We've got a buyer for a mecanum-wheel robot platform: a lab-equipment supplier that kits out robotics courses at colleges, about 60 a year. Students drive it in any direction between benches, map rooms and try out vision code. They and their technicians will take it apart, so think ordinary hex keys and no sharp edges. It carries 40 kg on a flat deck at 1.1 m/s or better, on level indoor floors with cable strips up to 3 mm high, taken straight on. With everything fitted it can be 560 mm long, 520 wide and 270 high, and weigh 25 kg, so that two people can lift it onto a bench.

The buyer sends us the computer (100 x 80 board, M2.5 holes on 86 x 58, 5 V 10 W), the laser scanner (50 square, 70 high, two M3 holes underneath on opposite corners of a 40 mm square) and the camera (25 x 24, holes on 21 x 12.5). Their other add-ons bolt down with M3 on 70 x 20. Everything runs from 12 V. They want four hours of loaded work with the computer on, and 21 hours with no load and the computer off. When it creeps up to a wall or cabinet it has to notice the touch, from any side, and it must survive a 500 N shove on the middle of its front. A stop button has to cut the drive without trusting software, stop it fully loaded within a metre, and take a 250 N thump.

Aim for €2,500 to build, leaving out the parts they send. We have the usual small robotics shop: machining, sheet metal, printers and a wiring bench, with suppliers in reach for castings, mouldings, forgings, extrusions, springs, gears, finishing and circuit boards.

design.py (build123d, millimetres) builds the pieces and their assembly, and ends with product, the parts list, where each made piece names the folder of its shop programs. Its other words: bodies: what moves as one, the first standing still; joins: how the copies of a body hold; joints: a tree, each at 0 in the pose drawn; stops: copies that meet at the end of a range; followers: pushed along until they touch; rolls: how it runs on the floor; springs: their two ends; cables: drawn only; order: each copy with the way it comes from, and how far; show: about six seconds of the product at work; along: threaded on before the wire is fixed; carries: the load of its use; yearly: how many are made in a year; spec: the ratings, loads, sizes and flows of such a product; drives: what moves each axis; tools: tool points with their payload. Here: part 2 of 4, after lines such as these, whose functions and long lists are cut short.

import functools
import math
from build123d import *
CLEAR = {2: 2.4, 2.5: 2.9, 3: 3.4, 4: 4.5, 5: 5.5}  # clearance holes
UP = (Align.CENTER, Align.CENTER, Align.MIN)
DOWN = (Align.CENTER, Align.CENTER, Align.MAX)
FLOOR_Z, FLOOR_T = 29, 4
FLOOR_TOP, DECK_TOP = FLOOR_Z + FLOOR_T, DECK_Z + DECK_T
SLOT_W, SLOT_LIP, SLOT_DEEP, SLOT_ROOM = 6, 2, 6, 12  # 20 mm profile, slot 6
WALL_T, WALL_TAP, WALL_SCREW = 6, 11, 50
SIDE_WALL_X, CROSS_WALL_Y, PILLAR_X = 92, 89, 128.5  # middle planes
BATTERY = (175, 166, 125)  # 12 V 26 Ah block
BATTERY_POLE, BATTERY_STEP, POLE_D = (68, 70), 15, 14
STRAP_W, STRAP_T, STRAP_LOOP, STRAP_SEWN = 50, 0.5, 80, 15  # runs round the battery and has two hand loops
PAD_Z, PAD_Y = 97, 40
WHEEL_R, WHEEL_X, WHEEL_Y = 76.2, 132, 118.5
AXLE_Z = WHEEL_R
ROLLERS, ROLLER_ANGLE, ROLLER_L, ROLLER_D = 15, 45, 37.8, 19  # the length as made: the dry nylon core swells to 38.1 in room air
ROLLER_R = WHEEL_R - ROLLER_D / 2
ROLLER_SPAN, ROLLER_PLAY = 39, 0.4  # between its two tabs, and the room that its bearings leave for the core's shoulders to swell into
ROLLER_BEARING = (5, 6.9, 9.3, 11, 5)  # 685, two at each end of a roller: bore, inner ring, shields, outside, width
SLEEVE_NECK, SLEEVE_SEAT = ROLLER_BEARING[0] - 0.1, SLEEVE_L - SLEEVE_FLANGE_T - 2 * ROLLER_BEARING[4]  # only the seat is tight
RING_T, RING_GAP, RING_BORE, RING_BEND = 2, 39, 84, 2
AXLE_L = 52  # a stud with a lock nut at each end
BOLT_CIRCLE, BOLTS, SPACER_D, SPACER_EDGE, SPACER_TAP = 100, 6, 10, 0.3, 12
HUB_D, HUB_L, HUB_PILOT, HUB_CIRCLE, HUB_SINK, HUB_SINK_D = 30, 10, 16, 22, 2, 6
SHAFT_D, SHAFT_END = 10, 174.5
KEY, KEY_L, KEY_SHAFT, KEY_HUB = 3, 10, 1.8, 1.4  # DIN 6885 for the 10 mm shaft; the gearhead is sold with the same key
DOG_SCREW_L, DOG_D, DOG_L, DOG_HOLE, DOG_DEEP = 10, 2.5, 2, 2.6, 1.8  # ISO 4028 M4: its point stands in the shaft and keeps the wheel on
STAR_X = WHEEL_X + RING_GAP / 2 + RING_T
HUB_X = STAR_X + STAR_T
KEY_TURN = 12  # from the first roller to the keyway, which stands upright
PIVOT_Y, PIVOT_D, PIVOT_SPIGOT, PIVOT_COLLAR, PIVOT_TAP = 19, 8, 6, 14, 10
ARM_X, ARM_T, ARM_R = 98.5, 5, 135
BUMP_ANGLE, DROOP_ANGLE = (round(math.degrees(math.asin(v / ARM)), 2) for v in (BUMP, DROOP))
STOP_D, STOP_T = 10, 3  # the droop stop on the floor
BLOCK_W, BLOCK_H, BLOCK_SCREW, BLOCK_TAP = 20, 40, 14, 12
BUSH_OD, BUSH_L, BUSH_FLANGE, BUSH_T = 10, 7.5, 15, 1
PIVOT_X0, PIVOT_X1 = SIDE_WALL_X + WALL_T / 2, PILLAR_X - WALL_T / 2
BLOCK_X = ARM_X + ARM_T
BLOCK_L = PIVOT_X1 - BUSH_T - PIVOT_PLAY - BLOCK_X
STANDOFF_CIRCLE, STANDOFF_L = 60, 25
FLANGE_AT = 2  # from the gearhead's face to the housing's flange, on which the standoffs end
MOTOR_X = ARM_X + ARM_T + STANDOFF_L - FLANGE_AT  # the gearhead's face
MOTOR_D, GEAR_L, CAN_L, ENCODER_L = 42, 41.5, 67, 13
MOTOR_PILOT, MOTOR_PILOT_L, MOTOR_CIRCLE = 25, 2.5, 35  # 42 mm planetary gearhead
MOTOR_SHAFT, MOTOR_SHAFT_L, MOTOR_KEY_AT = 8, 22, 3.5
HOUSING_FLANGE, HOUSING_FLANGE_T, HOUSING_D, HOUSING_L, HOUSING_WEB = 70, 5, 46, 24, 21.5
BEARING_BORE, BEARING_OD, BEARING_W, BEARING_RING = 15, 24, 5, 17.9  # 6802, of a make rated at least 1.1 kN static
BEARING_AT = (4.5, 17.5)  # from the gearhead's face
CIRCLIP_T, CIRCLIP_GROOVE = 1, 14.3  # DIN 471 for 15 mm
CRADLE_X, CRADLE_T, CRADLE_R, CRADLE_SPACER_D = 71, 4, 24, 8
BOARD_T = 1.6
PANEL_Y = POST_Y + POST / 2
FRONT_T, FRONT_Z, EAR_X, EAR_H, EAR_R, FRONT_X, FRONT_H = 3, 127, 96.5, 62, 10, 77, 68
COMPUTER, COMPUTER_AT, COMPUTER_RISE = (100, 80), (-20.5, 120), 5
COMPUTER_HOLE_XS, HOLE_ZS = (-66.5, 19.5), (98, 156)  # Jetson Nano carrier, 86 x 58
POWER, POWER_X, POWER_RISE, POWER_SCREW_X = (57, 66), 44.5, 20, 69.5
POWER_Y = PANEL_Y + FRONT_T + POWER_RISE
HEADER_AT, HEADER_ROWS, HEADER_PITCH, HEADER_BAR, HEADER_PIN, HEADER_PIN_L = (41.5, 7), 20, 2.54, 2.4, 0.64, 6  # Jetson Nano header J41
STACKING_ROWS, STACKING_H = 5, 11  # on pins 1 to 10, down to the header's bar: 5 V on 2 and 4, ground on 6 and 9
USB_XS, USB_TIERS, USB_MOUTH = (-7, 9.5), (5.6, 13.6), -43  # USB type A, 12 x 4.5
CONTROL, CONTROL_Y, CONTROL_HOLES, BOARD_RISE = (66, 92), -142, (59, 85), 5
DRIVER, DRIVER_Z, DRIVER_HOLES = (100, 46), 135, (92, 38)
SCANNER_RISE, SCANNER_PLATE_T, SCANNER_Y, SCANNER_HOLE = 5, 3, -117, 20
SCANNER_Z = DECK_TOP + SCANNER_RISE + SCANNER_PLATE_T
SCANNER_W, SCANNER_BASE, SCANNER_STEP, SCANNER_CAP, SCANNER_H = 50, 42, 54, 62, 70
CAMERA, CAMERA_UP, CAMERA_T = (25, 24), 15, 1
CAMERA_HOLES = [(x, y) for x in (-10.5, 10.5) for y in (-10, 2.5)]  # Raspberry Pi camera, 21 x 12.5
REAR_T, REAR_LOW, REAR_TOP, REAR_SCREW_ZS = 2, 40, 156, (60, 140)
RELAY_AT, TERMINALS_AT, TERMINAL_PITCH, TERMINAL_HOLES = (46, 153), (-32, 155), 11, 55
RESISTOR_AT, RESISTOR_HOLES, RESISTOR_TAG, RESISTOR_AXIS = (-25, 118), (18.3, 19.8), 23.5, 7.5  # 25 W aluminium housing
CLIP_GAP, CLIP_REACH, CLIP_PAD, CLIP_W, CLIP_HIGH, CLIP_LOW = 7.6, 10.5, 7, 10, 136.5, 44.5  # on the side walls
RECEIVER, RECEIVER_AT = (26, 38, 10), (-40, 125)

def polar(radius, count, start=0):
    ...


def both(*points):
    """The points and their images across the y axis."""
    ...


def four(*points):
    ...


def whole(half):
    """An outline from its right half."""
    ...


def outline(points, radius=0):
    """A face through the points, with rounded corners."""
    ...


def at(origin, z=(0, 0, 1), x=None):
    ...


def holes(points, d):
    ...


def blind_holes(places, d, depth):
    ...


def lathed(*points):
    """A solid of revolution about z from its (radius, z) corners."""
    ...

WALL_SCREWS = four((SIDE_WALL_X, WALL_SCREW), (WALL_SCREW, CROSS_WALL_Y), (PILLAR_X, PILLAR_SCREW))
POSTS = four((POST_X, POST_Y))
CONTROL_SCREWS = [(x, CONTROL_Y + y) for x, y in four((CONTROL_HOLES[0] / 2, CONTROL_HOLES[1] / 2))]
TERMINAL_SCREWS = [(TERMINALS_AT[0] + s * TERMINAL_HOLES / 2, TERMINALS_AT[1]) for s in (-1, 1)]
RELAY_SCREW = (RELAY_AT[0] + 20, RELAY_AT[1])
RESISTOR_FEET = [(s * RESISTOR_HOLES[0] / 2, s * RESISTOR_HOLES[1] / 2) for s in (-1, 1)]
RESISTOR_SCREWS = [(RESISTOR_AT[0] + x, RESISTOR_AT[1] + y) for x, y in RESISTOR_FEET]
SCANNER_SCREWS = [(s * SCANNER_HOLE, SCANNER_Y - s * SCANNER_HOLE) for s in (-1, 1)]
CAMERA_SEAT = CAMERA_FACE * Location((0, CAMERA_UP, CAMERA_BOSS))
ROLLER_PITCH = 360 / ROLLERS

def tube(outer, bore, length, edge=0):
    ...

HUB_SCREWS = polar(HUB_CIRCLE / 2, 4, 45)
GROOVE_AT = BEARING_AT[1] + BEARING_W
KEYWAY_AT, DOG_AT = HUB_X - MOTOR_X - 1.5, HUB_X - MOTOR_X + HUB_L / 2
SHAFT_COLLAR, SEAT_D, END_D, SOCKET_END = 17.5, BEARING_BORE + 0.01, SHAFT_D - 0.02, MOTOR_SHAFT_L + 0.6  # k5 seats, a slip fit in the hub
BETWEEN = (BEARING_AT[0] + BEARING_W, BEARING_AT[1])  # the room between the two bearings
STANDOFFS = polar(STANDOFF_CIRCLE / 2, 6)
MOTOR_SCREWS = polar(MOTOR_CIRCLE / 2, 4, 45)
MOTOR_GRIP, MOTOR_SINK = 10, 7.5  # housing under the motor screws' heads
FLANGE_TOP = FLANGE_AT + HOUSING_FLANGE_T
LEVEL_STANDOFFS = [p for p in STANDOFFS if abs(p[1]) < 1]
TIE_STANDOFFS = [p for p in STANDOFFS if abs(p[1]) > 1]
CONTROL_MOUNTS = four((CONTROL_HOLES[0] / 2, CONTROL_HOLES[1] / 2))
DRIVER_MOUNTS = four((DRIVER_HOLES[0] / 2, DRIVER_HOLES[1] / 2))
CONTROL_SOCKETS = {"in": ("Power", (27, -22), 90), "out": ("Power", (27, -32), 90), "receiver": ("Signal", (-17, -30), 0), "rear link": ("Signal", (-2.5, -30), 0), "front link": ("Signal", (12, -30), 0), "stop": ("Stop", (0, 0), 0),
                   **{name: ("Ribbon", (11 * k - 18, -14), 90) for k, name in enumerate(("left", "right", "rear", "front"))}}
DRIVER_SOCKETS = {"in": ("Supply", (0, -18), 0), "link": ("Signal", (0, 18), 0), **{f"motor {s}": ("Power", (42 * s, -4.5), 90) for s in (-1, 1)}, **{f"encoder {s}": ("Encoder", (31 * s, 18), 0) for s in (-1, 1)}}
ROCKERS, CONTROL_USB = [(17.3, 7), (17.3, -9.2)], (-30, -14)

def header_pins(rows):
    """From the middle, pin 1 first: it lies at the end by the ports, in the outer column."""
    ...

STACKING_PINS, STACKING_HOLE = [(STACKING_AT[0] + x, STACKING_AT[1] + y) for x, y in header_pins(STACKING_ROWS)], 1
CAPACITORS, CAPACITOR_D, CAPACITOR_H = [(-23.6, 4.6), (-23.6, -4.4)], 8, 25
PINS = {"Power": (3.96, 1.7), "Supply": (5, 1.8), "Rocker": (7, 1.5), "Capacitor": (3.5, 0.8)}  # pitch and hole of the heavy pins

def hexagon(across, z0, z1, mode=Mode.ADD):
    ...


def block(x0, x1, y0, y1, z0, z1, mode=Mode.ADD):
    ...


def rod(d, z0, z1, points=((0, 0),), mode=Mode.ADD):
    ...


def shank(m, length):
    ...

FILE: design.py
def make_pan_screw(m, length):
    with BuildPart() as screw:
        add(lathed((0, 0.8 * m), (0.55 * m, 0.8 * m), (m, 0.4 * m), (m, 0), (m / 2, 0), *shank(m, length)))
        block(-0.55 * m, 0.55 * m, -0.12 * m, 0.12 * m, 0.35 * m, m, Mode.SUBTRACT)
        block(-0.12 * m, 0.12 * m, -0.55 * m, 0.55 * m, 0.35 * m, m, Mode.SUBTRACT)
    return screw.part


def make_set_screw(m, length):
    with BuildPart() as screw:
        add(lathed((0, 0), (m / 2, 0), *shank(m, length)))
        hexagon(2, -1.5, 0, Mode.SUBTRACT)
    return screw.part


def make_dog_screw():
    with BuildPart() as screw:
        add(lathed((0, 0), (2, 0), (2, DOG_L + 0.5 - DOG_SCREW_L), (DOG_D / 2, DOG_L - DOG_SCREW_L), (DOG_D / 2, -DOG_SCREW_L), (0, -DOG_SCREW_L)))
        hexagon(2, -1.5, 0, Mode.SUBTRACT)
    return screw.part


def make_stud(m, length):
    return lathed((0, 0), (0.38 * m, 0), (m / 2, -0.12 * m), *shank(m, length))


def make_lock_nut():
    with BuildPart() as nut:
        add(lathed((0, 2.4), (2.6, 2.4), (2.6, 3.5), (2.2, 4), (0, 4)))
        hexagon(5.5, 0, 2.4)
        Hole(1.5)
    return nut.part


def make_standoff(m, length, across, stud=0):
    with BuildPart() as standoff:
        hexagon(across, 0, length)
        if stud:
            rod(m, -stud, 0)
        else:
            rod(m, 0, 11, mode=Mode.SUBTRACT)
        rod(m, length - min(length - 0.6, 11), length, mode=Mode.SUBTRACT)
    return standoff.part


def make_spacer(length):
    with BuildPart() as spacer:
        hexagon(5.5, 0, length)
        Hole(1.6)
    return spacer.part


def make_slot_nut():
    """Its shoulders lie on z = 0, under the groove's lips; the groove runs along y. A sprung ball on the groove's floor keeps it where it is put."""
    with BuildPart() as nut:
        with BuildSketch(Plane.XZ):
            Polygon(*whole([(2.9, 0.5), (2.9, 0), (4.2, 0), (4.2, -2), (3, -3.2)])[::-1], align=None)
        extrude(amount=7, both=True)
        Hole(2.5)
        with Locations((0, -4.8, SLOT_LIP - SLOT_DEEP + 1.5)):
            Sphere(1.5)
    return nut.part


WHEEL_BEARING = (BEARING_BORE, BEARING_RING, HOUSING_WEB - 0.4, BEARING_OD, BEARING_W)


def make_bearing_inner(bore, ring, shields, outside, width):
    return tube(ring, bore, width)


def make_bearing_outer(bore, ring, shields, outside, width):
    """With its balls and shields, which lie below the faces of the rings."""
    r0, r1, r2 = ring / 2 + 0.05, shields / 2, outside / 2
    return lathed((r0, 0.3), (r1, 0.3), (r1, 0), (r2, 0), (r2, width), (r1, width), (r1, width - 0.3), (r0, width - 0.3))


def make_circlip():
    with BuildPart() as clip:
        with BuildSketch():
            with Locations((0.4, 0)):
                Circle(CIRCLIP_GROOVE / 2 + 1.8)
            with Locations((-CIRCLIP_GROOVE / 2 - 1.4, 0)):
                RectangleRounded(4, 8, 1.5)
                Rectangle(8, 1.4, mode=Mode.SUBTRACT)
                with Locations((-0.3, 2.3), (-0.3, -2.3)):
                    Circle(0.85, mode=Mode.SUBTRACT)
            Circle(CIRCLIP_GROOVE / 2, mode=Mode.SUBTRACT)
        extrude(amount=CIRCLIP_T)
    return clip.part


def make_key():
    with BuildPart() as key:
        with BuildSketch():
            SlotOverall(KEY_L, KEY)
        extrude(amount=KEY)
    return key.part


def key_seat(shaft, start):
    return at((shaft / 2 - KEY_SHAFT, 0, start + KEY_L / 2), (1, 0, 0), (0, 0, 1))


def make_bush():
    low = BUSH_T - BUSH_L
    return lathed((PIVOT_D / 2, low), (BUSH_OD / 2 - 0.45, low), (BUSH_OD / 2, low + 0.8), (BUSH_OD / 2, 0), (BUSH_FLANGE / 2, 0), (BUSH_FLANGE / 2, BUSH_T), (PIVOT_D / 2 + 0.3, BUSH_T), (PIVOT_D / 2, BUSH_T - 0.3))


def make_rubber_stop():
    return lathed((0, 0), (0, -STOP_T), (STOP_D / 2 - 0.8, -STOP_T), (STOP_D / 2, 0))


# Bought units

def make_gearhead():
    with BuildPart() as gearhead:
        rod(MOTOR_D, -GEAR_L, 0)
        chamfer(gearhead.edges(), 0.4)
        rod(MOTOR_PILOT, 0, MOTOR_PILOT_L)
        rod(4, -8, 0, MOTOR_SCREWS, Mode.SUBTRACT)
        rod(MOTOR_SHAFT + 0.2, -8, MOTOR_PILOT_L, mode=Mode.SUBTRACT)
    return gearhead.part


def make_motor():
    with BuildPart() as motor:
        rod(MOTOR_D, -GEAR_L - CAN_L, -GEAR_L)
        fillet(motor.edges().sort_by(Axis.Z)[0], 1.2)
    return motor.part


MOTOR_PLUG_TOP = 21


def make_encoder():
    end = -GEAR_L - CAN_L - ENCODER_L
    with BuildPart() as encoder:
        rod(MOTOR_D - 4, end, end + ENCODER_L)
        fillet(encoder.edges().sort_by(Axis.Z)[0], 1.5)
        block(-9, 9, 13, 20, end + 3, end + 10, Mode.SUBTRACT)  # socket for the motor and encoder leads
    return encoder.part


def make_motor_shaft():
    with BuildPart() as shaft:
        rod(MOTOR_SHAFT - 0.02, -8, MOTOR_SHAFT_L)
        chamfer(shaft.edges().sort_by(Axis.Z)[-1], 0.4)
        with Locations(key_seat(MOTOR_SHAFT, MOTOR_KEY_AT)):
            add(make_key(), mode=Mode.SUBTRACT)
    return shaft.part


POLE_Z = BATTERY[2] - BATTERY_STEP + 2


def make_battery():
    length, width, height = BATTERY
    with BuildPart() as battery:
        with BuildSketch():
            RectangleRounded(length, width, 4)
        extrude(amount=height)
        for x, y in both(BATTERY_POLE):
            block(x - 20, x + 20, y - 14, y + 14, height - BATTERY_STEP, height, Mode.SUBTRACT)
        rod(POLE_D, height - BATTERY_STEP, POLE_Z, both(BATTERY_POLE))
        rod(5, POLE_Z - 10, POLE_Z, both(BATTERY_POLE), Mode.SUBTRACT)
    return battery.part


def make_battery_strap():
    """It is drawn tight round the battery; two sewn hand loops lie flat on top."""
    x, top, t = BATTERY[0] / 2, BATTERY[2], STRAP_T
    tip = x - STRAP_LOOP
    with BuildPart() as strap:
        block(-x - t, x + t, -STRAP_W / 2, STRAP_W / 2, -t, top + 3 * t)
        block(-x, x, -STRAP_W / 2, STRAP_W / 2, 0, top, Mode.SUBTRACT)
        block(-tip, tip, -STRAP_W / 2, STRAP_W / 2, top + t, top + 3 * t, Mode.SUBTRACT)
        block(tip + t, x - STRAP_SEWN, -STRAP_W / 2, STRAP_W / 2, top + t, top + 2 * t, Mode.SUBTRACT)
        block(STRAP_SEWN - x, -tip - t, -STRAP_W / 2, STRAP_W / 2, top + t, top + 2 * t, Mode.SUBTRACT)
    return strap.part


LUG_R, LUG_L = 2.8, 18


def make_ring_terminal():
    with BuildPart() as terminal:
        rod(10, 0, 1)
        block(-2.5, 2.5, 0, 10, 0, 1)
        with Locations(at((0, LUG_L / 2, LUG_R), (0, 1, 0))):
            Cylinder(LUG_R, LUG_L / 2, align=UP)
        rod(5.3, 0, 1, mode=Mode.SUBTRACT)
    return terminal.part


def make_pole_boot():
    """It grips the pole, whose top is z = 0, and covers screw and lug."""
    wall, low, high = 1.5, -2, 7
    with BuildPart() as boot:
        rod(POLE_D + 2 * wall, low, high + wall)
        block(-LUG_R - wall, LUG_R + wall, 0, LUG_L + 1, low, high + wall)
        fillet(boot.edges().group_by(Axis.Z)[-1], 1)
        rod(POLE_D, low, high, mode=Mode.SUBTRACT)
        block(-LUG_R, LUG_R, 0, LUG_L + 1, low, high, Mode.SUBTRACT)
    return boot.part


COMPUTER_MOUNTS = [(x - COMPUTER_AT[0], z - COMPUTER_AT[1]) for x in COMPUTER_HOLE_XS for z in HOLE_ZS]
MODULE_SCREWS = [(-34.2, 36.5), (29.6, 36.5)]
SINK_AT, SINK_SIZE, SINK_Z = (-2.3, 19.2), (58.5, 40), (9.2, 13, 29.5)
CAMERA_SOCKET, FLAT_CABLE_W, FLAT_CABLE_T = (-45.5, 7), 16, 0.4


def make_computer_board():
    with BuildPart() as board:
        with BuildSketch():
            RectangleRounded(*COMPUTER, 1.5)
        extrude(amount=BOARD_T)
        holes(COMPUTER_MOUNTS, 2.8)
        block(-39, 34.5, -8, -2, BOARD_T, 10.5)  # module socket
        block(-37, 32.6, -2, 40, SINK_Z[0] - 1.2, SINK_Z[0])  # module
        rod(5, BOARD_T, SINK_Z[0], MODULE_SCREWS)
        with Locations((*HEADER_AT, BOARD_T)):  # expansion header
            Box(2 * HEADER_PITCH, HEADER_ROWS * HEADER_PITCH, HEADER_BAR, align=UP)
            with Locations(*header_pins(HEADER_ROWS)):
                Box(HEADER_PIN, HEADER_PIN, HEADER_BAR + HEADER_PIN_L, align=UP)
        block(-48.5, -39.5, -41, -27, BOARD_T, 12.5)  # power jack
        blind_holes([at((-44, -41, 8), (0, -1, 0))], 6, 10)
        x, y = CAMERA_SOCKET
        block(x - 2, x + 2, y - 11, y + 11, BOARD_T, 7)
        block(x - FLAT_CABLE_T / 2, x + FLAT_CABLE_T / 2, y - FLAT_CABLE_W / 2, y + FLAT_CABLE_W / 2, 3, 7, Mode.SUBTRACT)
        for x, y, w, h in ((-28, -15, 8, 4), (-14, -14, 6, 3), (4, -16, 5, 5), (22, -13, 10, 4)):
            block(x - w / 2, x + w / 2, y - h / 2, y + h / 2, BOARD_T, 2.8)
    return board.part


def make_module_screw():
    with BuildPart() as head:
        add(lathed((0, 0), (2.3, 0), (2.3, 1), (1.5, 1.6), (0, 1.6)))
        hexagon(1.5, 0.6, 1.6, Mode.SUBTRACT)
    return head.part


def make_heat_sink():
    (x, y), (w, h), (low, root, top) = SINK_AT, SINK_SIZE, SINK_Z
    with BuildPart() as sink:
        block(x - w / 2, x + w / 2, y - h / 2, y + h / 2, low, root)
        for middle, thick in ((-16, 8), (-6.5, 1.5), (0, 1.5), (6.5, 1.5), (16, 8)):
            block(x - w / 2 + 1, x + w / 2 - 1, y + middle - thick / 2, y + middle + thick / 2, root, top)
        rod(2.8, top - 8, top, [(x + a, y + b) for a, b in four((16, 16))], Mode.SUBTRACT)  # for a 40 mm fan
    return sink.part


def socket_shell(w, length, h, mouths, lances=()):
    """A screened socket on the computer: its mouth at y = 0 looks down, mouths are (width, height, z), lances (x, y, width, length) in its top."""
    with BuildPart() as shell:
        block(-w / 2, w / 2, 0, length, BOARD_T, BOARD_T + h)
        chamfer(shell.edges().filter_by(Axis.Y).group_by(Axis.Z)[-1], 0.4)
        for a, b, z in mouths:
            block(-a / 2, a / 2, 0, min(10, length - 1), z - b / 2, z + b / 2, Mode.SUBTRACT)
        for x, y, a, b in lances:
            with Locations(*[(u, v, BOARD_T + h) for u, v in both((x, y))]):
                Box(a, b, 0.4, align=DOWN, mode=Mode.SUBTRACT)
    return shell.part


def make_usb_socket():
    return socket_shell(13.6, 19, 16, [(12, 4.5, z) for z in USB_TIERS], [(2, 4.5, 0.6, 5), (4.4, 4.5, 0.6, 5), (3.2, 2.3, 2.4, 0.6), (2.8, 12, 2.6, 0.6), (0, 17.3, 2.4, 1)])


def make_display_socket():
    return socket_shell(17, 18.5, 19, [(14, 4.6, 6), (15.5, 4.8, 16)], [(2, 4.5, 0.6, 5), (4, 4.5, 0.6, 5), (3, 2.3, 2, 0.6), (7, 5, 0.8, 2.6), (4.4, 11, 1, 1)])


def make_network_socket():
    return socket_shell(16, 21, 13.5, [(11.8, 8.5, 8)])


def make_micro_socket():
    return socket_shell(7.6, 6, 2.9, [(6.9, 1.9, 3.1)], [(2.2, 2, 0.9, 1.2)])


def usb_plug(length, angled=False):
    """USB type A: the shell stands in its socket along +y."""
    with BuildPart() as plug:
        block(-7.4, 7.4, -1 - length, -1, -3.7, 3.7)
        fillet(plug.edges().filter_by(Axis.Y), 1.5)
        block(-6, 6, -1, 10, -2.25, 2.25)
        if angled:
            rod(7, 3.7, 12, [(0, 3.5 - length)])
        else:
            with Locations(at((0, -1 - length, 0), (0, -1, 0))):
                Cylinder(2.4, 4, align=UP)
    return plug.part


def make_straight_plug():
    return usb_plug(17)


def make_angled_plug():
    return usb_plug(14, True)


SCANNER_SOCKET = (-SCANNER_W / 2, -12, 7)


def make_scanner_base():
    with BuildPart() as base:
        with BuildSketch():
            RectangleRounded(SCANNER_W, SCANNER_W, 2)
        extrude(amount=SCANNER_BASE)
        chamfer(base.edges().group_by(Axis.Z)[-1], 0.6)
        rod(3, 0, 6, [(x, y - SCANNER_Y) for x, y in SCANNER_SCREWS], Mode.SUBTRACT)
        rod(3.6, SCANNER_BASE - 1, SCANNER_BASE, four((21, 21)), Mode.SUBTRACT)
        rod(8.1, SCANNER_BASE - 14, SCANNER_BASE, mode=Mode.SUBTRACT)
        x, y, z = SCANNER_SOCKET
        block(x, x + 6, y - 3.4, y + 3.4, z - 1.5, z + 1.5, Mode.SUBTRACT)  # USB mini-B
    return base.part


def make_scanner_window():
    return lathed((19.5, SCANNER_BASE), (21.5, SCANNER_BASE), (21, SCANNER_STEP), (20, SCANNER_STEP), (19.2, SCANNER_CAP), (17.7, SCANNER_CAP))


def make_scanner_cap():
    return lathed((17.7, SCANNER_CAP), (19.2, SCANNER_CAP), (18.8, SCANNER_H - 0.8), (18, SCANNER_H), (0, SCANNER_H), (0, SCANNER_H - 1.5), (17.3, SCANNER_H - 1.5))


def make_scanner_mirror():
    with BuildPart() as rotor:
        rod(8, SCANNER_BASE - 14, SCANNER_BASE + 1)
        rod(32, SCANNER_BASE + 1, SCANNER_BASE + 6)
        rod(20, SCANNER_BASE + 6, SCANNER_H - 3)
        with Locations(at((0, 0, SCANNER_CAP - 4), (0, -1, 1))):
            Box(22, 26, 14, align=UP, mode=Mode.SUBTRACT)  # the mirror, at 45 degrees
    return rotor.part


def make_scanner_plug():
    with BuildPart() as plug:
        block(-17, -0.5, -5, 5, -3.5, 3.5)
        fillet(plug.edges().filter_by(Axis.X), 1.5)
        block(-0.5, 6, -3.4, 3.4, -1.5, 1.5)
        with Locations(at((-17, 0, 0), (-1, 0, 0))):
            rod(4.4, 0, 10)
            for k in range(3):
                rod(6.2, 1 + 3.3 * k, 3 + 3.3 * k)
    return plug.part


def make_camera_board():
    with BuildPart() as board:
        with BuildSketch():
            RectangleRounded(*CAMERA, 2)
        extrude(amount=CAMERA_T)
        holes(CAMERA_HOLES, 2.2)
        top = CAMERA[1] / 2
        block(-10, 10, top - 4.4, top, CAMERA_T, CAMERA_T + 2)  # the flat cable's socket
        block(-FLAT_CABLE_W / 2, FLAT_CABLE_W / 2, top - 4, top, CAMERA_T + 1 - FLAT_CABLE_T / 2, CAMERA_T + 1 + FLAT_CABLE_T / 2, Mode.SUBTRACT)
    return board.part


def make_camera_lens():
    with BuildPart() as lens:
        block(-7, 7, -7, 5, 0, 4)
        rod(13, 4, 11)
        rod(1.2, 5, 11, polar(6.7, 14), Mode.SUBTRACT)
        add(lathed((0, 11), (5.5, 11), (7.2, 13), (7.2, 19.5), (6.6, 20), (4.5, 20), (4, 19.3), (0, 19.8)))
    return lens.part


# The camera's 15-way flat cable: its middle line, and the way its width lies
FLAT_CABLE_STEPS, FLAT_CABLE_END, FLAT_CABLE_BEND = 100, 4, 4
FLAT_CABLE = [((0, -195, 205.3), (1, 0, 0)), ((0, -190.5, 208.5), (1, 0, -0.1)), ((-1, -185, 212.5), (1, 0, -0.3)),
              ((-5, -178, 206), (0.9, 0.3, -0.3)), ((-11, -172, 193), (0.9, 0.35, 0)), ((-17, -166, 182.5), (0.85, 0.5, 0.05)), ((-22, -160, 182), (0.75, 0.65, 0.05)), ((-27, -156, 192), (0.7, 0.7, 0.2)),
              ((-35, -155, 205), (0.55, 0.8, 0.25)), ((-47, -159, 210.5), (0.1, 1, 0.15)), ((-60, -168, 202), (-0.35, 0.9, 0)), ((-64, -180, 185), (-0.35, 0.9, 0.2)), ((-60, -193, 166), (-0.2, 0.9, 0.35)),
              ((-58.5, -205, 148), (-0.75, 0.45, 0.4)), ((-64, -213, 133), (-0.6, -0.2, 0.75)), ((-71, -210, 126.5), (-0.3, -0.35, 0.9)), ((-69, -198, 127), (0, -0.1, 1)), ((-66.2, -188, 127), (0, 0, 1))]


@functools.cache
def flat_cable_sections():
    start = Plane(Pos(0, 0, SCANNER_Z) * CAMERA_SEAT * at((0, CAMERA[1] / 2, CAMERA_T + 1), (0, 1, 0)))
    end = Plane((COMPUTER_AT[0] + CAMERA_SOCKET[0], -PANEL_Y - FRONT_T - COMPUTER_RISE - 7, COMPUTER_AT[1] + CAMERA_SOCKET[1]), x_dir=(0, 0, 1), z_dir=(0, 1, 0))
    bend = [start.from_local_coords((0, FLAT_CABLE_BEND - a, b)) for a, b in polar(FLAT_CABLE_BEND, 16)[:5]]  # back through the bracket
    points = [*bend, *[Vector(p) for p, _ in FLAT_CABLE], end.origin]
    ways = [*[start.x_dir] * len(bend), *[Vector(way).normalized() for _, way in FLAT_CABLE], end.x_dir]
    line = Edge.make_spline(points, tangents=[start.z_dir, end.z_dir], scale=False)
    marks = [line.param_at_point(p) for p in points]

    def section(t):
        k = max(i for i, mark in enumerate(marks[:-1]) if mark <= t)
        wide = ways[k] + (ways[k + 1] - ways[k]) * (t - marks[k]) / (marks[k + 1] - marks[k])
        return Plane(line @ t, x_dir=wide - (line % t) * wide.dot(line % t), z_dir=line % t)

    return [start, *[section((k / FLAT_CABLE_STEPS) ** 1.3) for k in range(1, FLAT_CABLE_STEPS)], end]


def make_flat_cable():
    with BuildPart() as cable:
        add(Solid.make_loft([plane * Wire.make_rect(FLAT_CABLE_W, FLAT_CABLE_T) for plane in flat_cable_sections()]))
        for face in cable.faces().filter_by(GeomType.PLANE):  # the stiffened ends
            extrude(face, amount=FLAT_CABLE_END)
    return cable.part


# Bumper switch
SUB_MICROSWITCH_LEVER_HX = -5.4  # lever's hinge along x
SUB_MICROSWITCH_LEVER_HY = 5.3  # lever's hinge above the mounting holes
SUB_MICROSWITCH_LEVER_REACH = 10.8  # lever's length from its hinge
SUB_MICROSWITCH_LEVER_LIFT = 12.5  # lever's slope at rest
SUB_MICROSWITCH_LEVER_WIDE = 3.2  # lever width
SUB_MICROSWITCH_LEVER_ROLLER = 0  # roller diameter, 0 for a plain lever
SUB_MICROSWITCH_LEVER_RISE = 0  # roller's axis above the lever
SUB_MICROSWITCH_LEVER_L = 12.8  # case length
SUB_MICROSWITCH_LEVER_H = 6.5  # case height
SUB_MICROSWITCH_LEVER_T = 5.8  # case thickness
SUB_MICROSWITCH_LEVER_BELOW = 1.5  # mounting holes above the case's foot
SUB_MICROSWITCH_LEVER_PITCH = 6.5  # between the mounting holes
SUB_MICROSWITCH_LEVER_HOLE = 2.1  # mounting hole, for M2
SUB_MICROSWITCH_LEVER_PX = -1.5  # plunger from the middle, along x
SUB_MICROSWITCH_LEVER_PD = 1.6  # plunger diameter
SUB_MICROSWITCH_LEVER_TX = [-5.08, 0, 5.08]  # terminals along x
SUB_MICROSWITCH_LEVER_TERM_W = 1.2  # terminal width
SUB_MICROSWITCH_LEVER_TERM_L = 3.5  # terminal length
SUB_MICROSWITCH_LEVER_TERM_T = 0.5  # terminal thickness
SUB_MICROSWITCH_LEVER_EYE = 0  # hole in the terminal, 0 for none


def make_sub_microswitch_lever_case():
    top = SUB_MICROSWITCH_LEVER_H - SUB_MICROSWITCH_LEVER_BELOW
    with BuildPart() as case:
        with Locations((0, top - SUB_MICROSWITCH_LEVER_H / 2, SUB_MICROSWITCH_LEVER_T / 2)):
            Box(SUB_MICROSWITCH_LEVER_L, SUB_MICROSWITCH_LEVER_H, SUB_MICROSWITCH_LEVER_T)
        chamfer(case.edges().filter_by(Axis.Z), 0.4)
        with Locations((-SUB_MICROSWITCH_LEVER_PITCH / 2, 0, SUB_MICROSWITCH_LEVER_T / 2), (SUB_MICROSWITCH_LEVER_PITCH / 2, 0, SUB_MICROSWITCH_LEVER_T / 2)):
            Cylinder(SUB_MICROSWITCH_LEVER_HOLE / 2, SUB_MICROSWITCH_LEVER_T, mode=Mode.SUBTRACT)
        with Locations((SUB_MICROSWITCH_LEVER_PX, top - 1.4, SUB_MICROSWITCH_LEVER_T / 2)):
            Box(SUB_MICROSWITCH_LEVER_PD + 0.9, 2.8, SUB_MICROSWITCH_LEVER_PD + 0.1, mode=Mode.SUBTRACT)  # the plunger's guide
        with Locations((SUB_MICROSWITCH_LEVER_HX, SUB_MICROSWITCH_LEVER_HY, SUB_MICROSWITCH_LEVER_T / 2)):
            Cylinder(0.65, SUB_MICROSWITCH_LEVER_WIDE + 0.2, mode=Mode.SUBTRACT)  # groove for the lever's hinge
        with BuildSketch(Plane.XY.offset(SUB_MICROSWITCH_LEVER_T - 1.2)):
            with Locations((0, top - SUB_MICROSWITCH_LEVER_H / 2)):
                Rectangle(SUB_MICROSWITCH_LEVER_L, SUB_MICROSWITCH_LEVER_H)
                Rectangle(SUB_MICROSWITCH_LEVER_L - 0.4, SUB_MICROSWITCH_LEVER_H - 0.4, mode=Mode.SUBTRACT)
        extrude(amount=0.15, mode=Mode.SUBTRACT)  # joint of case and cover
    return case.part


def make_sub_microswitch_lever_lever():
    under = (SUB_MICROSWITCH_LEVER_PX - SUB_MICROSWITCH_LEVER_HX) * math.tan(math.radians(SUB_MICROSWITCH_LEVER_LIFT)) + SUB_MICROSWITCH_LEVER_HY  # the lever's height over the plunger
    foot = SUB_MICROSWITCH_LEVER_H - SUB_MICROSWITCH_LEVER_BELOW - 1
    with BuildPart() as lever:
        with Locations(Location((SUB_MICROSWITCH_LEVER_HX, SUB_MICROSWITCH_LEVER_HY, SUB_MICROSWITCH_LEVER_T / 2), (0, 0, SUB_MICROSWITCH_LEVER_LIFT))):
            Cylinder(0.6, SUB_MICROSWITCH_LEVER_WIDE)  # rolled end, the hinge
            with Locations((SUB_MICROSWITCH_LEVER_REACH / 2, 0, 0)):
                Box(SUB_MICROSWITCH_LEVER_REACH, 0.3, SUB_MICROSWITCH_LEVER_WIDE)
            if SUB_MICROSWITCH_LEVER_ROLLER:
                with Locations((SUB_MICROSWITCH_LEVER_REACH, SUB_MICROSWITCH_LEVER_RISE / 2 + 0.3, SUB_MICROSWITCH_LEVER_WIDE / 2 - 0.15), (SUB_MICROSWITCH_LEVER_REACH, SUB_MICROSWITCH_LEVER_RISE / 2 + 0.3, 0.15 - SUB_MICROSWITCH_LEVER_WIDE / 2)):
                    Box(2, SUB_MICROSWITCH_LEVER_RISE + 0.9, 0.3)  # ears
                with Locations((SUB_MICROSWITCH_LEVER_REACH, SUB_MICROSWITCH_LEVER_RISE, 0)):
                    Cylinder(SUB_MICROSWITCH_LEVER_ROLLER / 2, SUB_MICROSWITCH_LEVER_WIDE - 0.6)
                    Cylinder(0.6, SUB_MICROSWITCH_LEVER_WIDE + 0.4)
        with Locations(Location((SUB_MICROSWITCH_LEVER_PX, (under - 0.1 + foot) / 2, SUB_MICROSWITCH_LEVER_T / 2), (90, 0, 0))):
            Cylinder(SUB_MICROSWITCH_LEVER_PD / 2, under - 0.1 - foot)  # the plunger, which follows the lever
    return lever.part


def make_sub_microswitch_lever_terminals():
    with BuildPart() as tabs:
        with Locations(*[(x, -SUB_MICROSWITCH_LEVER_BELOW - SUB_MICROSWITCH_LEVER_TERM_L / 2, SUB_MICROSWITCH_LEVER_T / 2) for x in SUB_MICROSWITCH_LEVER_TX]):
            Box(SUB_MICROSWITCH_LEVER_TERM_T, SUB_MICROSWITCH_LEVER_TERM_L, SUB_MICROSWITCH_LEVER_TERM_W)
        if SUB_MICROSWITCH_LEVER_EYE:
            with Locations(*[Location((x, -SUB_MICROSWITCH_LEVER_BELOW - SUB_MICROSWITCH_LEVER_TERM_L + 2.2, SUB_MICROSWITCH_LEVER_T / 2), (0, 90, 0)) for x in SUB_MICROSWITCH_LEVER_TX]):
                Cylinder(SUB_MICROSWITCH_LEVER_EYE / 2, 2, mode=Mode.SUBTRACT)
    return tabs.part


# Stop button
EMERGENCY_STOP_D = 22  # threaded body in the hole
EMERGENCY_STOP_COLLAR = 29.5  # collar diameter
EMERGENCY_STOP_COLLAR_H = 11  # collar height
EMERGENCY_STOP_HEAD = 40  # mushroom head diameter
EMERGENCY_STOP_HEAD_H = 19  # head height
EMERGENCY_STOP_RISE = 39  # head's top above the panel, without a key
EMERGENCY_STOP_TRAVEL = 5  # travel to the latch
EMERGENCY_STOP_KEY_D = 0  # lock barrel in the head, 0 for twist release
EMERGENCY_STOP_PANEL = 2  # panel thickness that it is drawn for
EMERGENCY_STOP_MAX_PANEL = 5  # thickest panel
EMERGENCY_STOP_NUT = 29  # fixing ring diameter
EMERGENCY_STOP_NUT_H = 6  # fixing ring height
EMERGENCY_STOP_DEEP = 47  # depth behind the panel's front, without solder tabs
EMERGENCY_STOP_BLOCK_W = 10  # width of one contact block
EMERGENCY_STOP_BLOCK_L = 38  # length of the contact blocks
EMERGENCY_STOP_BLOCKS = 2  # contact blocks side by side
EMERGENCY_STOP_SCREW = 5.5  # head of a terminal screw, turned from behind (0: solder tabs)
EMERGENCY_STOP_TERM_W = 0  # solder tab's width (0: screw terminals)
EMERGENCY_STOP_TERM_T = 0  # solder tab's thickness
EMERGENCY_STOP_TERM_L = 0  # solder tab's length


def make_emergency_stop_body():
    with BuildPart() as body:
        Cylinder(EMERGENCY_STOP_COLLAR / 2, EMERGENCY_STOP_COLLAR_H, align=(Align.CENTER, Align.CENTER, Align.MIN))
        fillet(body.edges().group_by(Axis.Z)[-1], 1.2)
        Cylinder(EMERGENCY_STOP_D / 2, EMERGENCY_STOP_MAX_PANEL + EMERGENCY_STOP_NUT_H + 2, rotation=(180, 0, 0), align=(Align.CENTER, Align.CENTER, Align.MIN))
        with Locations((0, 0, EMERGENCY_STOP_COLLAR_H)):
            Cylinder(0.41 * EMERGENCY_STOP_D + 0.15, 2 * EMERGENCY_STOP_TRAVEL + 2, mode=Mode.SUBTRACT)  # the head's stem slides here
    return body.part


def make_emergency_stop_head():
    with BuildPart() as head:
        with Locations((0, 0, EMERGENCY_STOP_RISE - EMERGENCY_STOP_HEAD_H / 2)):
            Cylinder(EMERGENCY_STOP_HEAD / 2, EMERGENCY_STOP_HEAD_H)
        fillet(head.edges().group_by(Axis.Z)[-1], 0.5 * EMERGENCY_STOP_HEAD_H)
        fillet(head.edges().group_by(Axis.Z)[0], 1.5)
        with Locations((0, 0, EMERGENCY_STOP_COLLAR_H - 0.8)):
            Cylinder(0.41 * EMERGENCY_STOP_D, EMERGENCY_STOP_RISE - EMERGENCY_STOP_COLLAR_H - 2, align=(Align.CENTER, Align.CENTER, Align.MIN))
        if EMERGENCY_STOP_KEY_D:
            with Locations((0, 0, EMERGENCY_STOP_RISE - 1)):
                Cylinder(EMERGENCY_STOP_KEY_D / 2, 5, align=(Align.CENTER, Align.CENTER, Align.MIN))
            with Locations((0, 0, EMERGENCY_STOP_RISE + 4)):
                Box(2, 0.55 * EMERGENCY_STOP_KEY_D, 6, mode=Mode.SUBTRACT)  # keyway
        else:
            with BuildSketch(Plane.XY.offset(EMERGENCY_STOP_RISE)):  # arrows that show the way to turn
                for a in (0, 120, 240):
                    SlotArc(CenterArc((0, 0), 0.19 * EMERGENCY_STOP_HEAD, a, 60), 0.035 * EMERGENCY_STOP_HEAD)
                    with Locations(Location((0.19 * EMERGENCY_STOP_HEAD * math.cos(math.radians(a)), 0.19 * EMERGENCY_STOP_HEAD * math.sin(math.radians(a)), 0), (0, 0, a + 30))):
                        RegularPolygon(0.07 * EMERGENCY_STOP_HEAD, 3)
            extrude(amount=-0.7, mode=Mode.SUBTRACT)
    return head.part


def make_emergency_stop_nut():
    with BuildPart() as nut:
        with Locations((0, 0, -EMERGENCY_STOP_PANEL - EMERGENCY_STOP_NUT_H / 2)):
            Cylinder(EMERGENCY_STOP_NUT / 2, EMERGENCY_STOP_NUT_H)
            with PolarLocations(EMERGENCY_STOP_NUT / 2, 12):
                Cylinder(0.05 * EMERGENCY_STOP_NUT, EMERGENCY_STOP_NUT_H, mode=Mode.SUBTRACT)
            Cylinder(EMERGENCY_STOP_D / 2, EMERGENCY_STOP_NUT_H, mode=Mode.SUBTRACT)
    return nut.part


def make_emergency_stop_contacts():
    top = -EMERGENCY_STOP_MAX_PANEL - EMERGENCY_STOP_NUT_H - 2
    with BuildPart() as contacts:
        with Locations((0, 0, top - 3)):
            Box(EMERGENCY_STOP_COLLAR, EMERGENCY_STOP_COLLAR, 6)  # coupling on the body's end
        fillet(contacts.edges().filter_by(Axis.Z), 2)
        with Locations((0, 0, (top - 6 - EMERGENCY_STOP_DEEP) / 2)):
            with GridLocations(EMERGENCY_STOP_BLOCK_W, 0, EMERGENCY_STOP_BLOCKS, 1):
                Box(EMERGENCY_STOP_BLOCK_W - 0.3, EMERGENCY_STOP_BLOCK_L, EMERGENCY_STOP_DEEP + top - 6)
        if EMERGENCY_STOP_SCREW:
            with GridLocations(EMERGENCY_STOP_BLOCK_W, EMERGENCY_STOP_BLOCK_L, EMERGENCY_STOP_BLOCKS, 2):
                with Locations((0, 0, 8 - EMERGENCY_STOP_DEEP)):
                    Box(4.5, 12, 4.5, mode=Mode.SUBTRACT)  # the wire goes in at the block's end
            with GridLocations(EMERGENCY_STOP_BLOCK_W, EMERGENCY_STOP_BLOCK_L - 10, EMERGENCY_STOP_BLOCKS, 2):
                with Locations((0, 0, -EMERGENCY_STOP_DEEP)):
                    Cylinder(EMERGENCY_STOP_SCREW / 2 + 0.5, 6, mode=Mode.SUBTRACT)
                with Locations((0, 0, 2.2 - EMERGENCY_STOP_DEEP)):
                    Cylinder(EMERGENCY_STOP_SCREW / 2, 2.4)  # terminal screw, sunk
                with Locations((0, 0, 1 - EMERGENCY_STOP_DEEP)):
                    Box(EMERGENCY_STOP_SCREW, 1, 1.6, mode=Mode.SUBTRACT)
        else:
            with Locations((0, 0, -EMERGENCY_STOP_DEEP - EMERGENCY_STOP_TERM_L / 2)):
                with GridLocations(EMERGENCY_STOP_BLOCK_W, EMERGENCY_STOP_BLOCK_L - 1.6 * EMERGENCY_STOP_TERM_W, EMERGENCY_STOP_BLOCKS, 2):
                    Box(EMERGENCY_STOP_TERM_W, EMERGENCY_STOP_TERM_T, EMERGENCY_STOP_TERM_L)
    return contacts.part


def make_panel_nut(m, across, height):
    with BuildPart() as nut:
        hexagon(across, 0, height)
        Hole(m / 2)
    return nut.part


def make_main_switch():
    with BuildPart() as switch:
        block(-10.5, 10.5, -7.5, 7.5, 0, 2)
        block(-9.45, 9.45, -6.35, 6.35, -12.5, 0)
        with BuildSketch(Plane.XZ):
            Polygon((-8.3, 2), (8.3, 2), (8.3, 5.2), (0, 2.6), align=None)  # rocker
            for s in (1, -1):
                add(outline([(s * 9.4, -REAR_T), (s * 10.1, -REAR_T - 0.3), (s * 9.4, -8)]))  # snap wedges
        extrude(amount=2.9, both=True)
        for x in (0, 7):
            block(x - 0.4, x + 0.4, -2.4, 2.4, -20, -12.5)
    return switch.part


def make_fuse_holder():
    with BuildPart() as holder:
        add(lathed((0, 13), (6.5, 13), (7, 3), (9, 3), (9, 0), (7.5, 0), (7.5, -11), (6, -11), (6, -30), (0, -30)))
        for x in (-3.5, 3.5):
            block(x - 0.4, x + 0.4, -3.1, 3.1, -37, -30)
    return holder.part


def make_charge_jack():
    return lathed((2.9, 2), (5, 2), (5, 0), (4, 0), (4, -8), (3.25, -8), (3.25, -13), (0, -13), (0, 0), (1, 0), (1, -7), (2.9, -7))

def make_grommet():
    return lathed((3, 1.5), (6.5, 1.5), (6.5, 0), (5, 0), (5, -REAR_T), (6.5, -REAR_T), (6.5, -REAR_T - 1.5), (3, -REAR_T - 1.5))


def make_relay():
    with BuildPart() as relay:
        block(-13, 13, -12, 12, 0, 25)
        block(13, 25, -6, 6, 0, 2)
        holes([(RELAY_SCREW[0] - RELAY_AT[0], 0)], CLEAR[3])
        for x, y in four((8, 6), (0, 0)):
            block(x - 3.1, x + 3.1, y - 0.4, y + 0.4, 25, 34)
    return relay.part


def make_brake_resistor():
    with BuildPart() as resistor:
        block(-13.6, 13.6, -7, 7, 0, 14.5)
        chamfer(resistor.edges().filter_by(Axis.X).group_by(Axis.Z)[-1], 3)
        with Locations(*RESISTOR_FEET):
            Box(8.9, 8, 2, align=UP)
        holes(RESISTOR_FEET, 3.2)
        block(-RESISTOR_TAG - 2, RESISTOR_TAG + 2, -0.5, 0.5, RESISTOR_AXIS - 2, RESISTOR_AXIS + 2)  # solder tags
    return resistor.part


TERMINAL_XS = [(k - 1.5) * TERMINAL_PITCH for k in range(4)]


def make_terminal_block():
    with BuildPart() as strip:
        block(-32, 32, -11, 11, 0, 6)
        for k in range(5):
            block((k - 2) * TERMINAL_PITCH - 0.8, (k - 2) * TERMINAL_PITCH + 0.8, -11, 11, 6, 15)
        rod(7, 6, 10, [(x, y) for x in TERMINAL_XS for y in (-5.5, 5.5)])
        holes(both((TERMINAL_HOLES / 2, 0)), CLEAR[3])
    return strip.part


def make_cable_clip():
    """Its pad sticks on z = 0; the leads run along x, above y = 0."""
    with BuildPart() as clip:
        block(-CLIP_W / 2, CLIP_W / 2, -1 - CLIP_PAD, 0, 0, 1)
        block(-CLIP_W / 2, CLIP_W / 2, -1, 0, 0, CLIP_GAP + 1)
        block(-CLIP_W / 2, CLIP_W / 2, 0, CLIP_REACH, CLIP_GAP, CLIP_GAP + 1)
    return clip.part


def make_receiver():
    with BuildPart() as receiver:
        Box(*RECEIVER, align=UP)
        fillet(receiver.edges().filter_by(Axis.Z), 2)
    return receiver.part


# Keyed connectors: width, depth, the socket's height and the plug's top
CONNECTORS = {"Power": (7.9, 8.5, 9.4, 14), "Signal": (12.4, 5.8, 7, 9.8), "Encoder": (9.9, 4.5, 6, 8), "Stop": (7.4, 5.8, 7, 9.8), "Ribbon": (17.8, 8.9, 9, 12.5), "Supply": (10.2, 5.2, 10.7, 17)}
SHROUD, SOCKET_FLOOR = 0.8, 2.5


def plug_body(kind, top, mode=Mode.ADD):
    w, d = CONNECTORS[kind][:2]
    block(SHROUD - w / 2, w / 2 - SHROUD, SHROUD - d / 2, d / 2 - SHROUD, SOCKET_FLOOR, top, mode)
    block(-w / 8, w / 8, -d / 2, 0, SOCKET_FLOOR, top, mode)  # the key


def solder_pins(kind):
    pitch, hole = PINS[kind]
    rod(hole - 0.3, -BOARD_T - 1, 0, both((pitch / 2, 0)))


def make_socket(kind):
    w, d, height, _ = CONNECTORS[kind]
    with BuildPart() as socket:
        Box(w, d, height, align=UP)
        plug_body(kind, height, Mode.SUBTRACT)
        if kind in PINS:
            solder_pins(kind)
    return socket.part


def make_plug(kind):
    w, d, height, top = CONNECTORS[kind]
    with BuildPart() as plug:
        plug_body(kind, top)
        block(-w / 2, w / 2, SHROUD - d / 2, d / 2 - SHROUD, top - 1.5, top)  # the grip
    return plug.part


def make_motor_plug():
    end = -GEAR_L - CAN_L - ENCODER_L
    with BuildPart() as plug:
        block(-9, 9, 13, MOTOR_PLUG_TOP, end + 3, end + 10)
    return plug.part


def make_rocker():
    with BuildPart() as rocker:
        block(-9.5, 9.5, -6.5, 6.5, 0, 10)
        block(-10.4, 10.4, -7.7, 7.7, 10, 12)
        solder_pins("Rocker")
        with BuildSketch(Plane.XZ):
            Polygon((-8, 12), (8, 12), (8, 12.6), (0, 12.6), (-8, 15), align=None)
        extrude(amount=5, both=True)
    return rocker.part


def make_capacitor_can():
    with BuildPart() as can:
        rod(CAPACITOR_D - 0.4, 0, CAPACITOR_H - 0.2)
        solder_pins("Capacitor")
    return can.part


def make_capacitor_sleeve():
    r, top = CAPACITOR_D / 2, CAPACITOR_H
    return lathed((r - 0.2, 0), (r, 0), (r, top - 0.2), (r - 0.2, top), (r - 0.8, top), (r - 0.8, top - 0.2), (r - 0.2, top - 0.2))


def make_stacking_socket():
    with BuildPart() as socket:
        Box(2 * HEADER_PITCH, STACKING_ROWS * HEADER_PITCH, STACKING_H, align=DOWN)
        rod(STACKING_HOLE - 0.3, 0, BOARD_T + 1, header_pins(STACKING_ROWS))
        with Locations(*[(x, y, -STACKING_H) for x, y in header_pins(STACKING_ROWS)]):
            Box(HEADER_PIN, HEADER_PIN, HEADER_PIN_L + 1, align=UP, mode=Mode.SUBTRACT)
    return socket.part


def make_control_plug():
    """USB micro-B: its shell stands in the socket along +y."""
    with BuildPart() as plug:
        block(-5, 5, -16, -1, 0.1, 6.1)
        fillet(plug.edges().filter_by(Axis.Y), 1.5)
        block(-3.45, 3.45, -1, 5, 2.15, 4.05)
    return plug.part


# Where each copy stands, what it moves with, and the order in which it goes on

PLACES, BODIES, JOINS, JOINTS, STOPS, COILS, FOLLOWERS, DRIVES = {}, {"frame": []}, [], [], [], [], [], []
ORDER = [[]]  # the main line, and the groups that are being built beside it
ABOVE, BELOW, AHEAD, BEHIND = (0, 0, 1), (0, 0, -1), (0, -1, 0), (0, 1, 0)


def numbers(vector):
    return [round(v, 4) for v in vector]


def way_of(place, local=(0, 0, 1)):
    return numbers((place * Location(local)).position - place.position)


def stand(piece, place, body="frame"):
    PLACES.setdefault(piece, []).append(place)
    name = f"{piece}-{len(PLACES[piece])}"
    BODIES.setdefault(body, []).append(name)
    return name


def step(names, way=None, travel=30, **more):
    ORDER[-1].append({"put": list(names), **({"from": numbers(way), "travel": travel} if way else {}), **more})
    return names


def fit(piece, places, body="frame", travel=30, way=None):
    """Copies that go on in one step, along their own z unless a way is given."""
    return step([stand(piece, p, body) for p in places], way or way_of(places[0]), travel)


def begin():
    ORDER.append([])


def finish(group, way, travel):
    steps = ORDER.pop()
    steps[0] = {"put": steps[0]["put"]}
    ORDER[-1].append({"group": group, "steps": steps})
    step(["@" + group], way, travel)


def joined(copies, other, how):
    JOINS.extend([copy, other, how] for copy in copies)


def on(place, points, z, flip=False):
    """Places at these points of a frame, at height z, upright or upside down."""
    return [place * Location((x, y, z), (180 * flip, 0, 0)) for x, y in points]


def joint(name, kind, base, body, place, axis=(0, 0, 1), **more):
    JOINTS.append({"name": name, "type": kind, "on": base, "moves": body, "at": numbers(place.position), "axis": way_of(place, axis), **more})


WORLD = Location()
CORNERS = {"front left": (-1, -1), "front right": (1, -1), "rear left": (-1, 1), "rear right": (1, 1)}  # left and right as seen from ahead


def outward(side, x, y=0, z=0):
    """z points out of that side, y up."""
    return at((side * x, y, z), (side, 0, 0), (0, side, 0))


def endward(end, y, x=0, z=0):
    """z points out of that end, y up."""
    return at((x, end * y, z), (0, end, 0), (-end, 0, 0))


def socket_place(board, socket):
    _, (x, y), turn = socket
    return board * Location((x, y, BOARD_T), (0, 0, turn))


def sockets_on(board, place, sockets):
    """Solders a board's sockets on, and gives what plug_in needs."""
    fitted = [(socket[0], socket_place(place, socket)) for socket in sockets.values()]
    names = step([stand(f"{kind} socket", where) for kind, where in fitted], way_of(place))
    joined(names, board, "solder")
    return list(zip(names, fitted))


def plug_in(sockets):
    plugs = step([stand(f"{kind} plug", where) for _, (kind, where) in sockets], way_of(sockets[0][1][1]), 10)
    JOINS.extend([plug, socket, "press"] for plug, (socket, _) in zip(plugs, sockets))


def chassis():
    floor, = fit("Floor", [Location((0, 0, FLOOR_Z))])
    fit("Post", on(WORLD, POSTS, FLOOR_TOP))
    fit("Cap screw M5x16", on(WORLD, POSTS, FLOOR_Z, True))
    sides = fit("Side wall", [outward(s, SIDE_WALL_X - WALL_T / 2) for s in (-1, 1)], way=ABOVE)
    for wall, side, low in zip(sides, (-1, 1), ((-83, -48), (-83, -48, 48, 83))):  # the clips keep the harness off the arms and wheels
        high = [outward(side, PIVOT_X0, y, CLIP_HIGH) for y in (-83, 0, 83)]
        joined(fit("Cable clip", high + [outward(side, PIVOT_X0, y, CLIP_LOW) * Rot(0, 0, 180) for y in low]), wall, "glue")
    faces = [endward(e, CROSS_WALL_Y - WALL_T / 2) for e in (-1, 1)]
    walls = fit("Cross wall", faces, way=ABOVE, travel=140)
    fit("Cap screw M3x12", on(WORLD, WALL_SCREWS[:8], FLOOR_Z, True))
    for wall, face in zip(walls, faces):
        joined(fit("Battery pad", on(face, [(0, PAD_Z)], 0, True)), wall, "glue")
    joined(fit("Rubber stop", on(WORLD, four((CRADLE_X + CRADLE_T / 2, WHEEL_Y)), FLOOR_TOP, True), way=ABOVE), floor, "glue")
    fit("Standoff M3x5", on(WORLD, CONTROL_SCREWS, FLOOR_TOP))
    begin()
    board, = fit("Control board", [CONTROL_PLACE])
    sockets = sockets_on(board, CONTROL_PLACE, CONTROL_SOCKETS)
    usb = fit("Control USB socket", [CONTROL_USB_PLACE])
    joined(usb, board, "solder")
    finish("control board", ABOVE, 30)
    fit("Cap screw M3x5", on(CONTROL_PLACE, CONTROL_MOUNTS, BOARD_T))
    plug_in(sockets)
    joined(fit("Control plug", [CONTROL_USB_PLACE], way=(-1, 0, 0), travel=10), usb[0], "press")
    for end in (-1, 1):
        fit("Standoff M3x5", on(driver_place(end), DRIVER_MOUNTS, -BOARD_RISE))
        begin()
        board, = fit("Driver board", [driver_place(end)])
        sockets = sockets_on(board, driver_place(end), DRIVER_SOCKETS)
        finish(board + " with sockets", (0, end, 0), 30)
        fit("Cap screw M3x5", on(driver_place(end), DRIVER_MOUNTS, BOARD_T))
        plug_in(sockets)
    fit("Relay", on(WORLD, [RELAY_AT], FLOOR_TOP))
    fit("Cap screw M3x6", on(WORLD, [RELAY_SCREW], FLOOR_TOP + 2))
    fit("Brake resistor", on(WORLD, [RESISTOR_AT], FLOOR_TOP))
    fit("Cap screw M3x6", on(WORLD, RESISTOR_SCREWS, FLOOR_TOP + 2))
    fit("Terminal block", on(WORLD, [TERMINALS_AT], FLOOR_TOP))
    fit("Cap screw M3x10", on(WORLD, TERMINAL_SCREWS, FLOOR_TOP + 6))


CONTROL_PLACE = Location((0, CONTROL_Y, FLOOR_TOP + BOARD_RISE))
CONTROL_USB_PLACE = CONTROL_PLACE * Location((CONTROL_USB[0] - 3.5, CONTROL_USB[1], 0), (0, 0, -90))
COMPUTER_PLACE = endward(-1, PANEL_Y + FRONT_T + COMPUTER_RISE, *COMPUTER_AT)
POWER_PLACE = endward(-1, POWER_Y, POWER_X, FRONT_Z)
REAR_PLACE = endward(1, PANEL_Y)


def driver_place(end):
    return endward(end, CROSS_WALL_Y + WALL_T / 2 + BOARD_RISE, 0, DRIVER_Z)


def bearing(piece, place, outer_body, inner_body, travel=30, way=None):
    return step([stand(piece + " outer ring", place, outer_body), stand(piece + " inner ring", place, inner_body)], way or way_of(place), travel)


def drive_unit(corner):
    side, end = CORNERS[corner]
    arm, wheel = corner + " arm", corner + " wheel"
    axle = lambda x: outward(side, x, end * WHEEL_Y, AXLE_Z)
    pivot = lambda x: outward(side, x, end * PIVOT_Y, AXLE_Z)
    face, out, inward = axle(MOTOR_X), (side, 0, 0), (-side, 0, 0)
    keyed = face * Rot(0, 0, 90)
    fit("Pivot pin", [pivot(PIVOT_X0)])
    begin()
    fit("Bearing housing", [face], arm)
    begin()  # each bearing is pressed on by its inner ring
    shaft, = fit("Wheel shaft", [keyed], wheel)
    joined(bearing("Bearing", face * Pos(0, 0, BEARING_AT[0]), arm, wheel, 50)[1:], shaft, "press")
    fit("Bearing spacer", [face * Pos(0, 0, BETWEEN[0])], wheel, 45)
    finish(corner + " shaft", inward, 60)
    joined(bearing("Bearing", face * Pos(0, 0, BEARING_AT[1]), arm, wheel, 40)[1:], shaft, "press")
    joined(fit("Circlip", [keyed * Pos(0, 0, GROOVE_AT)], wheel, 40), shaft, "snap")
    begin()
    unit = step([stand("Gearhead", face, arm), stand("Motor", face, arm), stand("Encoder", face, arm), stand("Motor shaft", keyed, wheel)])
    fit("Key", [keyed * key_seat(MOTOR_SHAFT, MOTOR_KEY_AT)], wheel)
    finish(corner + " motor", inward, 40)
    fit("Cap screw M4x16", on(face, MOTOR_SCREWS, MOTOR_GRIP), arm, 40)
    fit("Standoff M4x25", on(face, STANDOFFS, FLANGE_AT - STANDOFF_L), arm, way=inward)
    fit("Cap screw M4x12", on(face, STANDOFFS, FLANGE_TOP), arm, 40)
    plate, = fit("Arm right" if side == end else "Arm left", [pivot(ARM_X)], arm, 120, inward)
    fit("Sunk screw M4x12", on(axle(ARM_X), LEVEL_STANDOFFS, 0, True), arm)
    begin()
    pivot_block, = fit("Pivot block", [pivot(BLOCK_X)], arm)
    joined(fit("Bush", on(pivot(BLOCK_X), [(0, 0)], BLOCK_L), arm) + fit("Bush", on(pivot(BLOCK_X), [(0, 0)], 0, True), arm), pivot_block, "press")
    finish(corner + " pivot", out, 30)
    fit("Sunk screw M4x12", on(pivot(ARM_X), [(0, BLOCK_SCREW), (0, -BLOCK_SCREW)], 0, True), arm)
    seat = axle(CRADLE_X + CRADLE_T)
    fit("Spring seat", [seat], arm, way=ABOVE)
    fit("Cradle spacer", on(seat, [p for p in TIE_STANDOFFS if p[1] < 0], 0), arm, way=BELOW)
    cradle, = fit("Motor cradle", [axle(CRADLE_X)], arm, 90, inward)
    fit("Cap screw M4x40", on(axle(CRADLE_X), TIE_STANDOFFS, 0, True), arm, 50)
    fit("Key", [keyed * key_seat(SHAFT_D, KEYWAY_AT)], wheel)
    finish(corner + " drive", out, 200)
    joined(fit("Motor plug", [face], arm, 12, ABOVE), unit[2], "press")
    joint(corner + " swing", "hinge", "frame", arm, pivot(BLOCK_X + BLOCK_L / 2), (0, 0, side * end), range=[-DROOP_ANGLE, BUMP_ANGLE])
    joint(corner, "hinge", arm, wheel, axle(WHEEL_X), (0, 0, side))
    DRIVES.append({"joint": corner, "by": [unit[0], unit[3]], "rated": 1.67, "peak": 2.2, "speed": 880, "brake": False})
    return plate, cradle


def mecanum_wheel(corner):
    side, end = CORNERS[corner]
    body, hand = corner + " wheel", -side * end
    keyed = outward(side, WHEEL_X, end * WHEEL_Y, AXLE_Z) * Rot(0, 0, 90)
    middle, out = keyed * Rot(0, 0, -KEY_TURN), (side, 0, 0)
    ring, bolts = "Ring right" if hand > 0 else "Ring left", polar(BOLT_CIRCLE / 2, BOLTS)
    hub = keyed * Pos(0, 0, HUB_X - WHEEL_X)
    begin()
    fit(ring, on(middle, [(0, 0)], -RING_GAP / 2, True), body)
    fit("Wheel spacer", on(middle, bolts, -RING_GAP / 2), body)
    fit("Cap screw M5x12", on(middle, bolts, -RING_GAP / 2 - RING_T, True), body)
    fit(ring, on(middle, [(0, 0)], RING_GAP / 2), body)
    fit("Drive plate", on(middle, [(0, 0)], STAR_X - WHEEL_X), body)
    fit("Cap screw M5x16", on(middle, bolts, HUB_X - WHEEL_X), body)
    fit("Hub", [hub], body)
    fit("Cap screw M3x12", on(hub, HUB_SCREWS, HUB_L - HUB_SINK), body)
    for k in range(ROLLERS):
        name = f"{corner} roller {k + 1}"
        place = middle * Rot(0, 0, k * ROLLER_PITCH) * Location((ROLLER_R, 0, 0), (-hand * ROLLER_ANGLE, 0, 0))
        begin()
        core, = fit("Roller core", [place], name)
        joined(fit("Roller tread", [place], name, 45), core, "overmould")
        for n, end_up in enumerate((place, place * Rot(180, 0, 0)), 1):
            begin()  # two bearings go on each sleeve by their inner rings, and into the core by the outer
            sleeve, = fit("Roller sleeve", [end_up], body)
            pair = [bearing("Roller bearing", end_up * Pos(0, 0, z), name, body, 20, way_of(end_up, BELOW)) for z in (SLEEVE_SEAT + ROLLER_BEARING[4], SLEEVE_SEAT)]
            finish(f"{name} bearing {n}", way_of(end_up), 22)
            for outer, inner in pair:
                joined([inner], sleeve, "press")
                joined([outer], core, "press")
        finish(name, way_of(place, (1, 0, 0)), 30)
        fit("Roller axle", on(place, [(0, 0)], AXLE_L / 2), body, 55)
        for way in (1, -1):
            fit("Roller nut", on(place, [(0, 0)], way * (ROLLER_SPAN / 2 + RING_T), way < 0), body, 12)
        joint(name, "hinge", body, name, place)
    finish(body, out, 90)
    fit("Set screw M4x8", [hub * at((SHAFT_D / 2 - KEY_SHAFT + KEY + 8, 0, HUB_L / 2), (1, 0, 0))], body, 12)
    fit("Dog point screw", [hub * at((0, END_D / 2 - DOG_DEEP + DOG_SCREW_L, HUB_L / 2), (0, 1, 0))], body, 14)
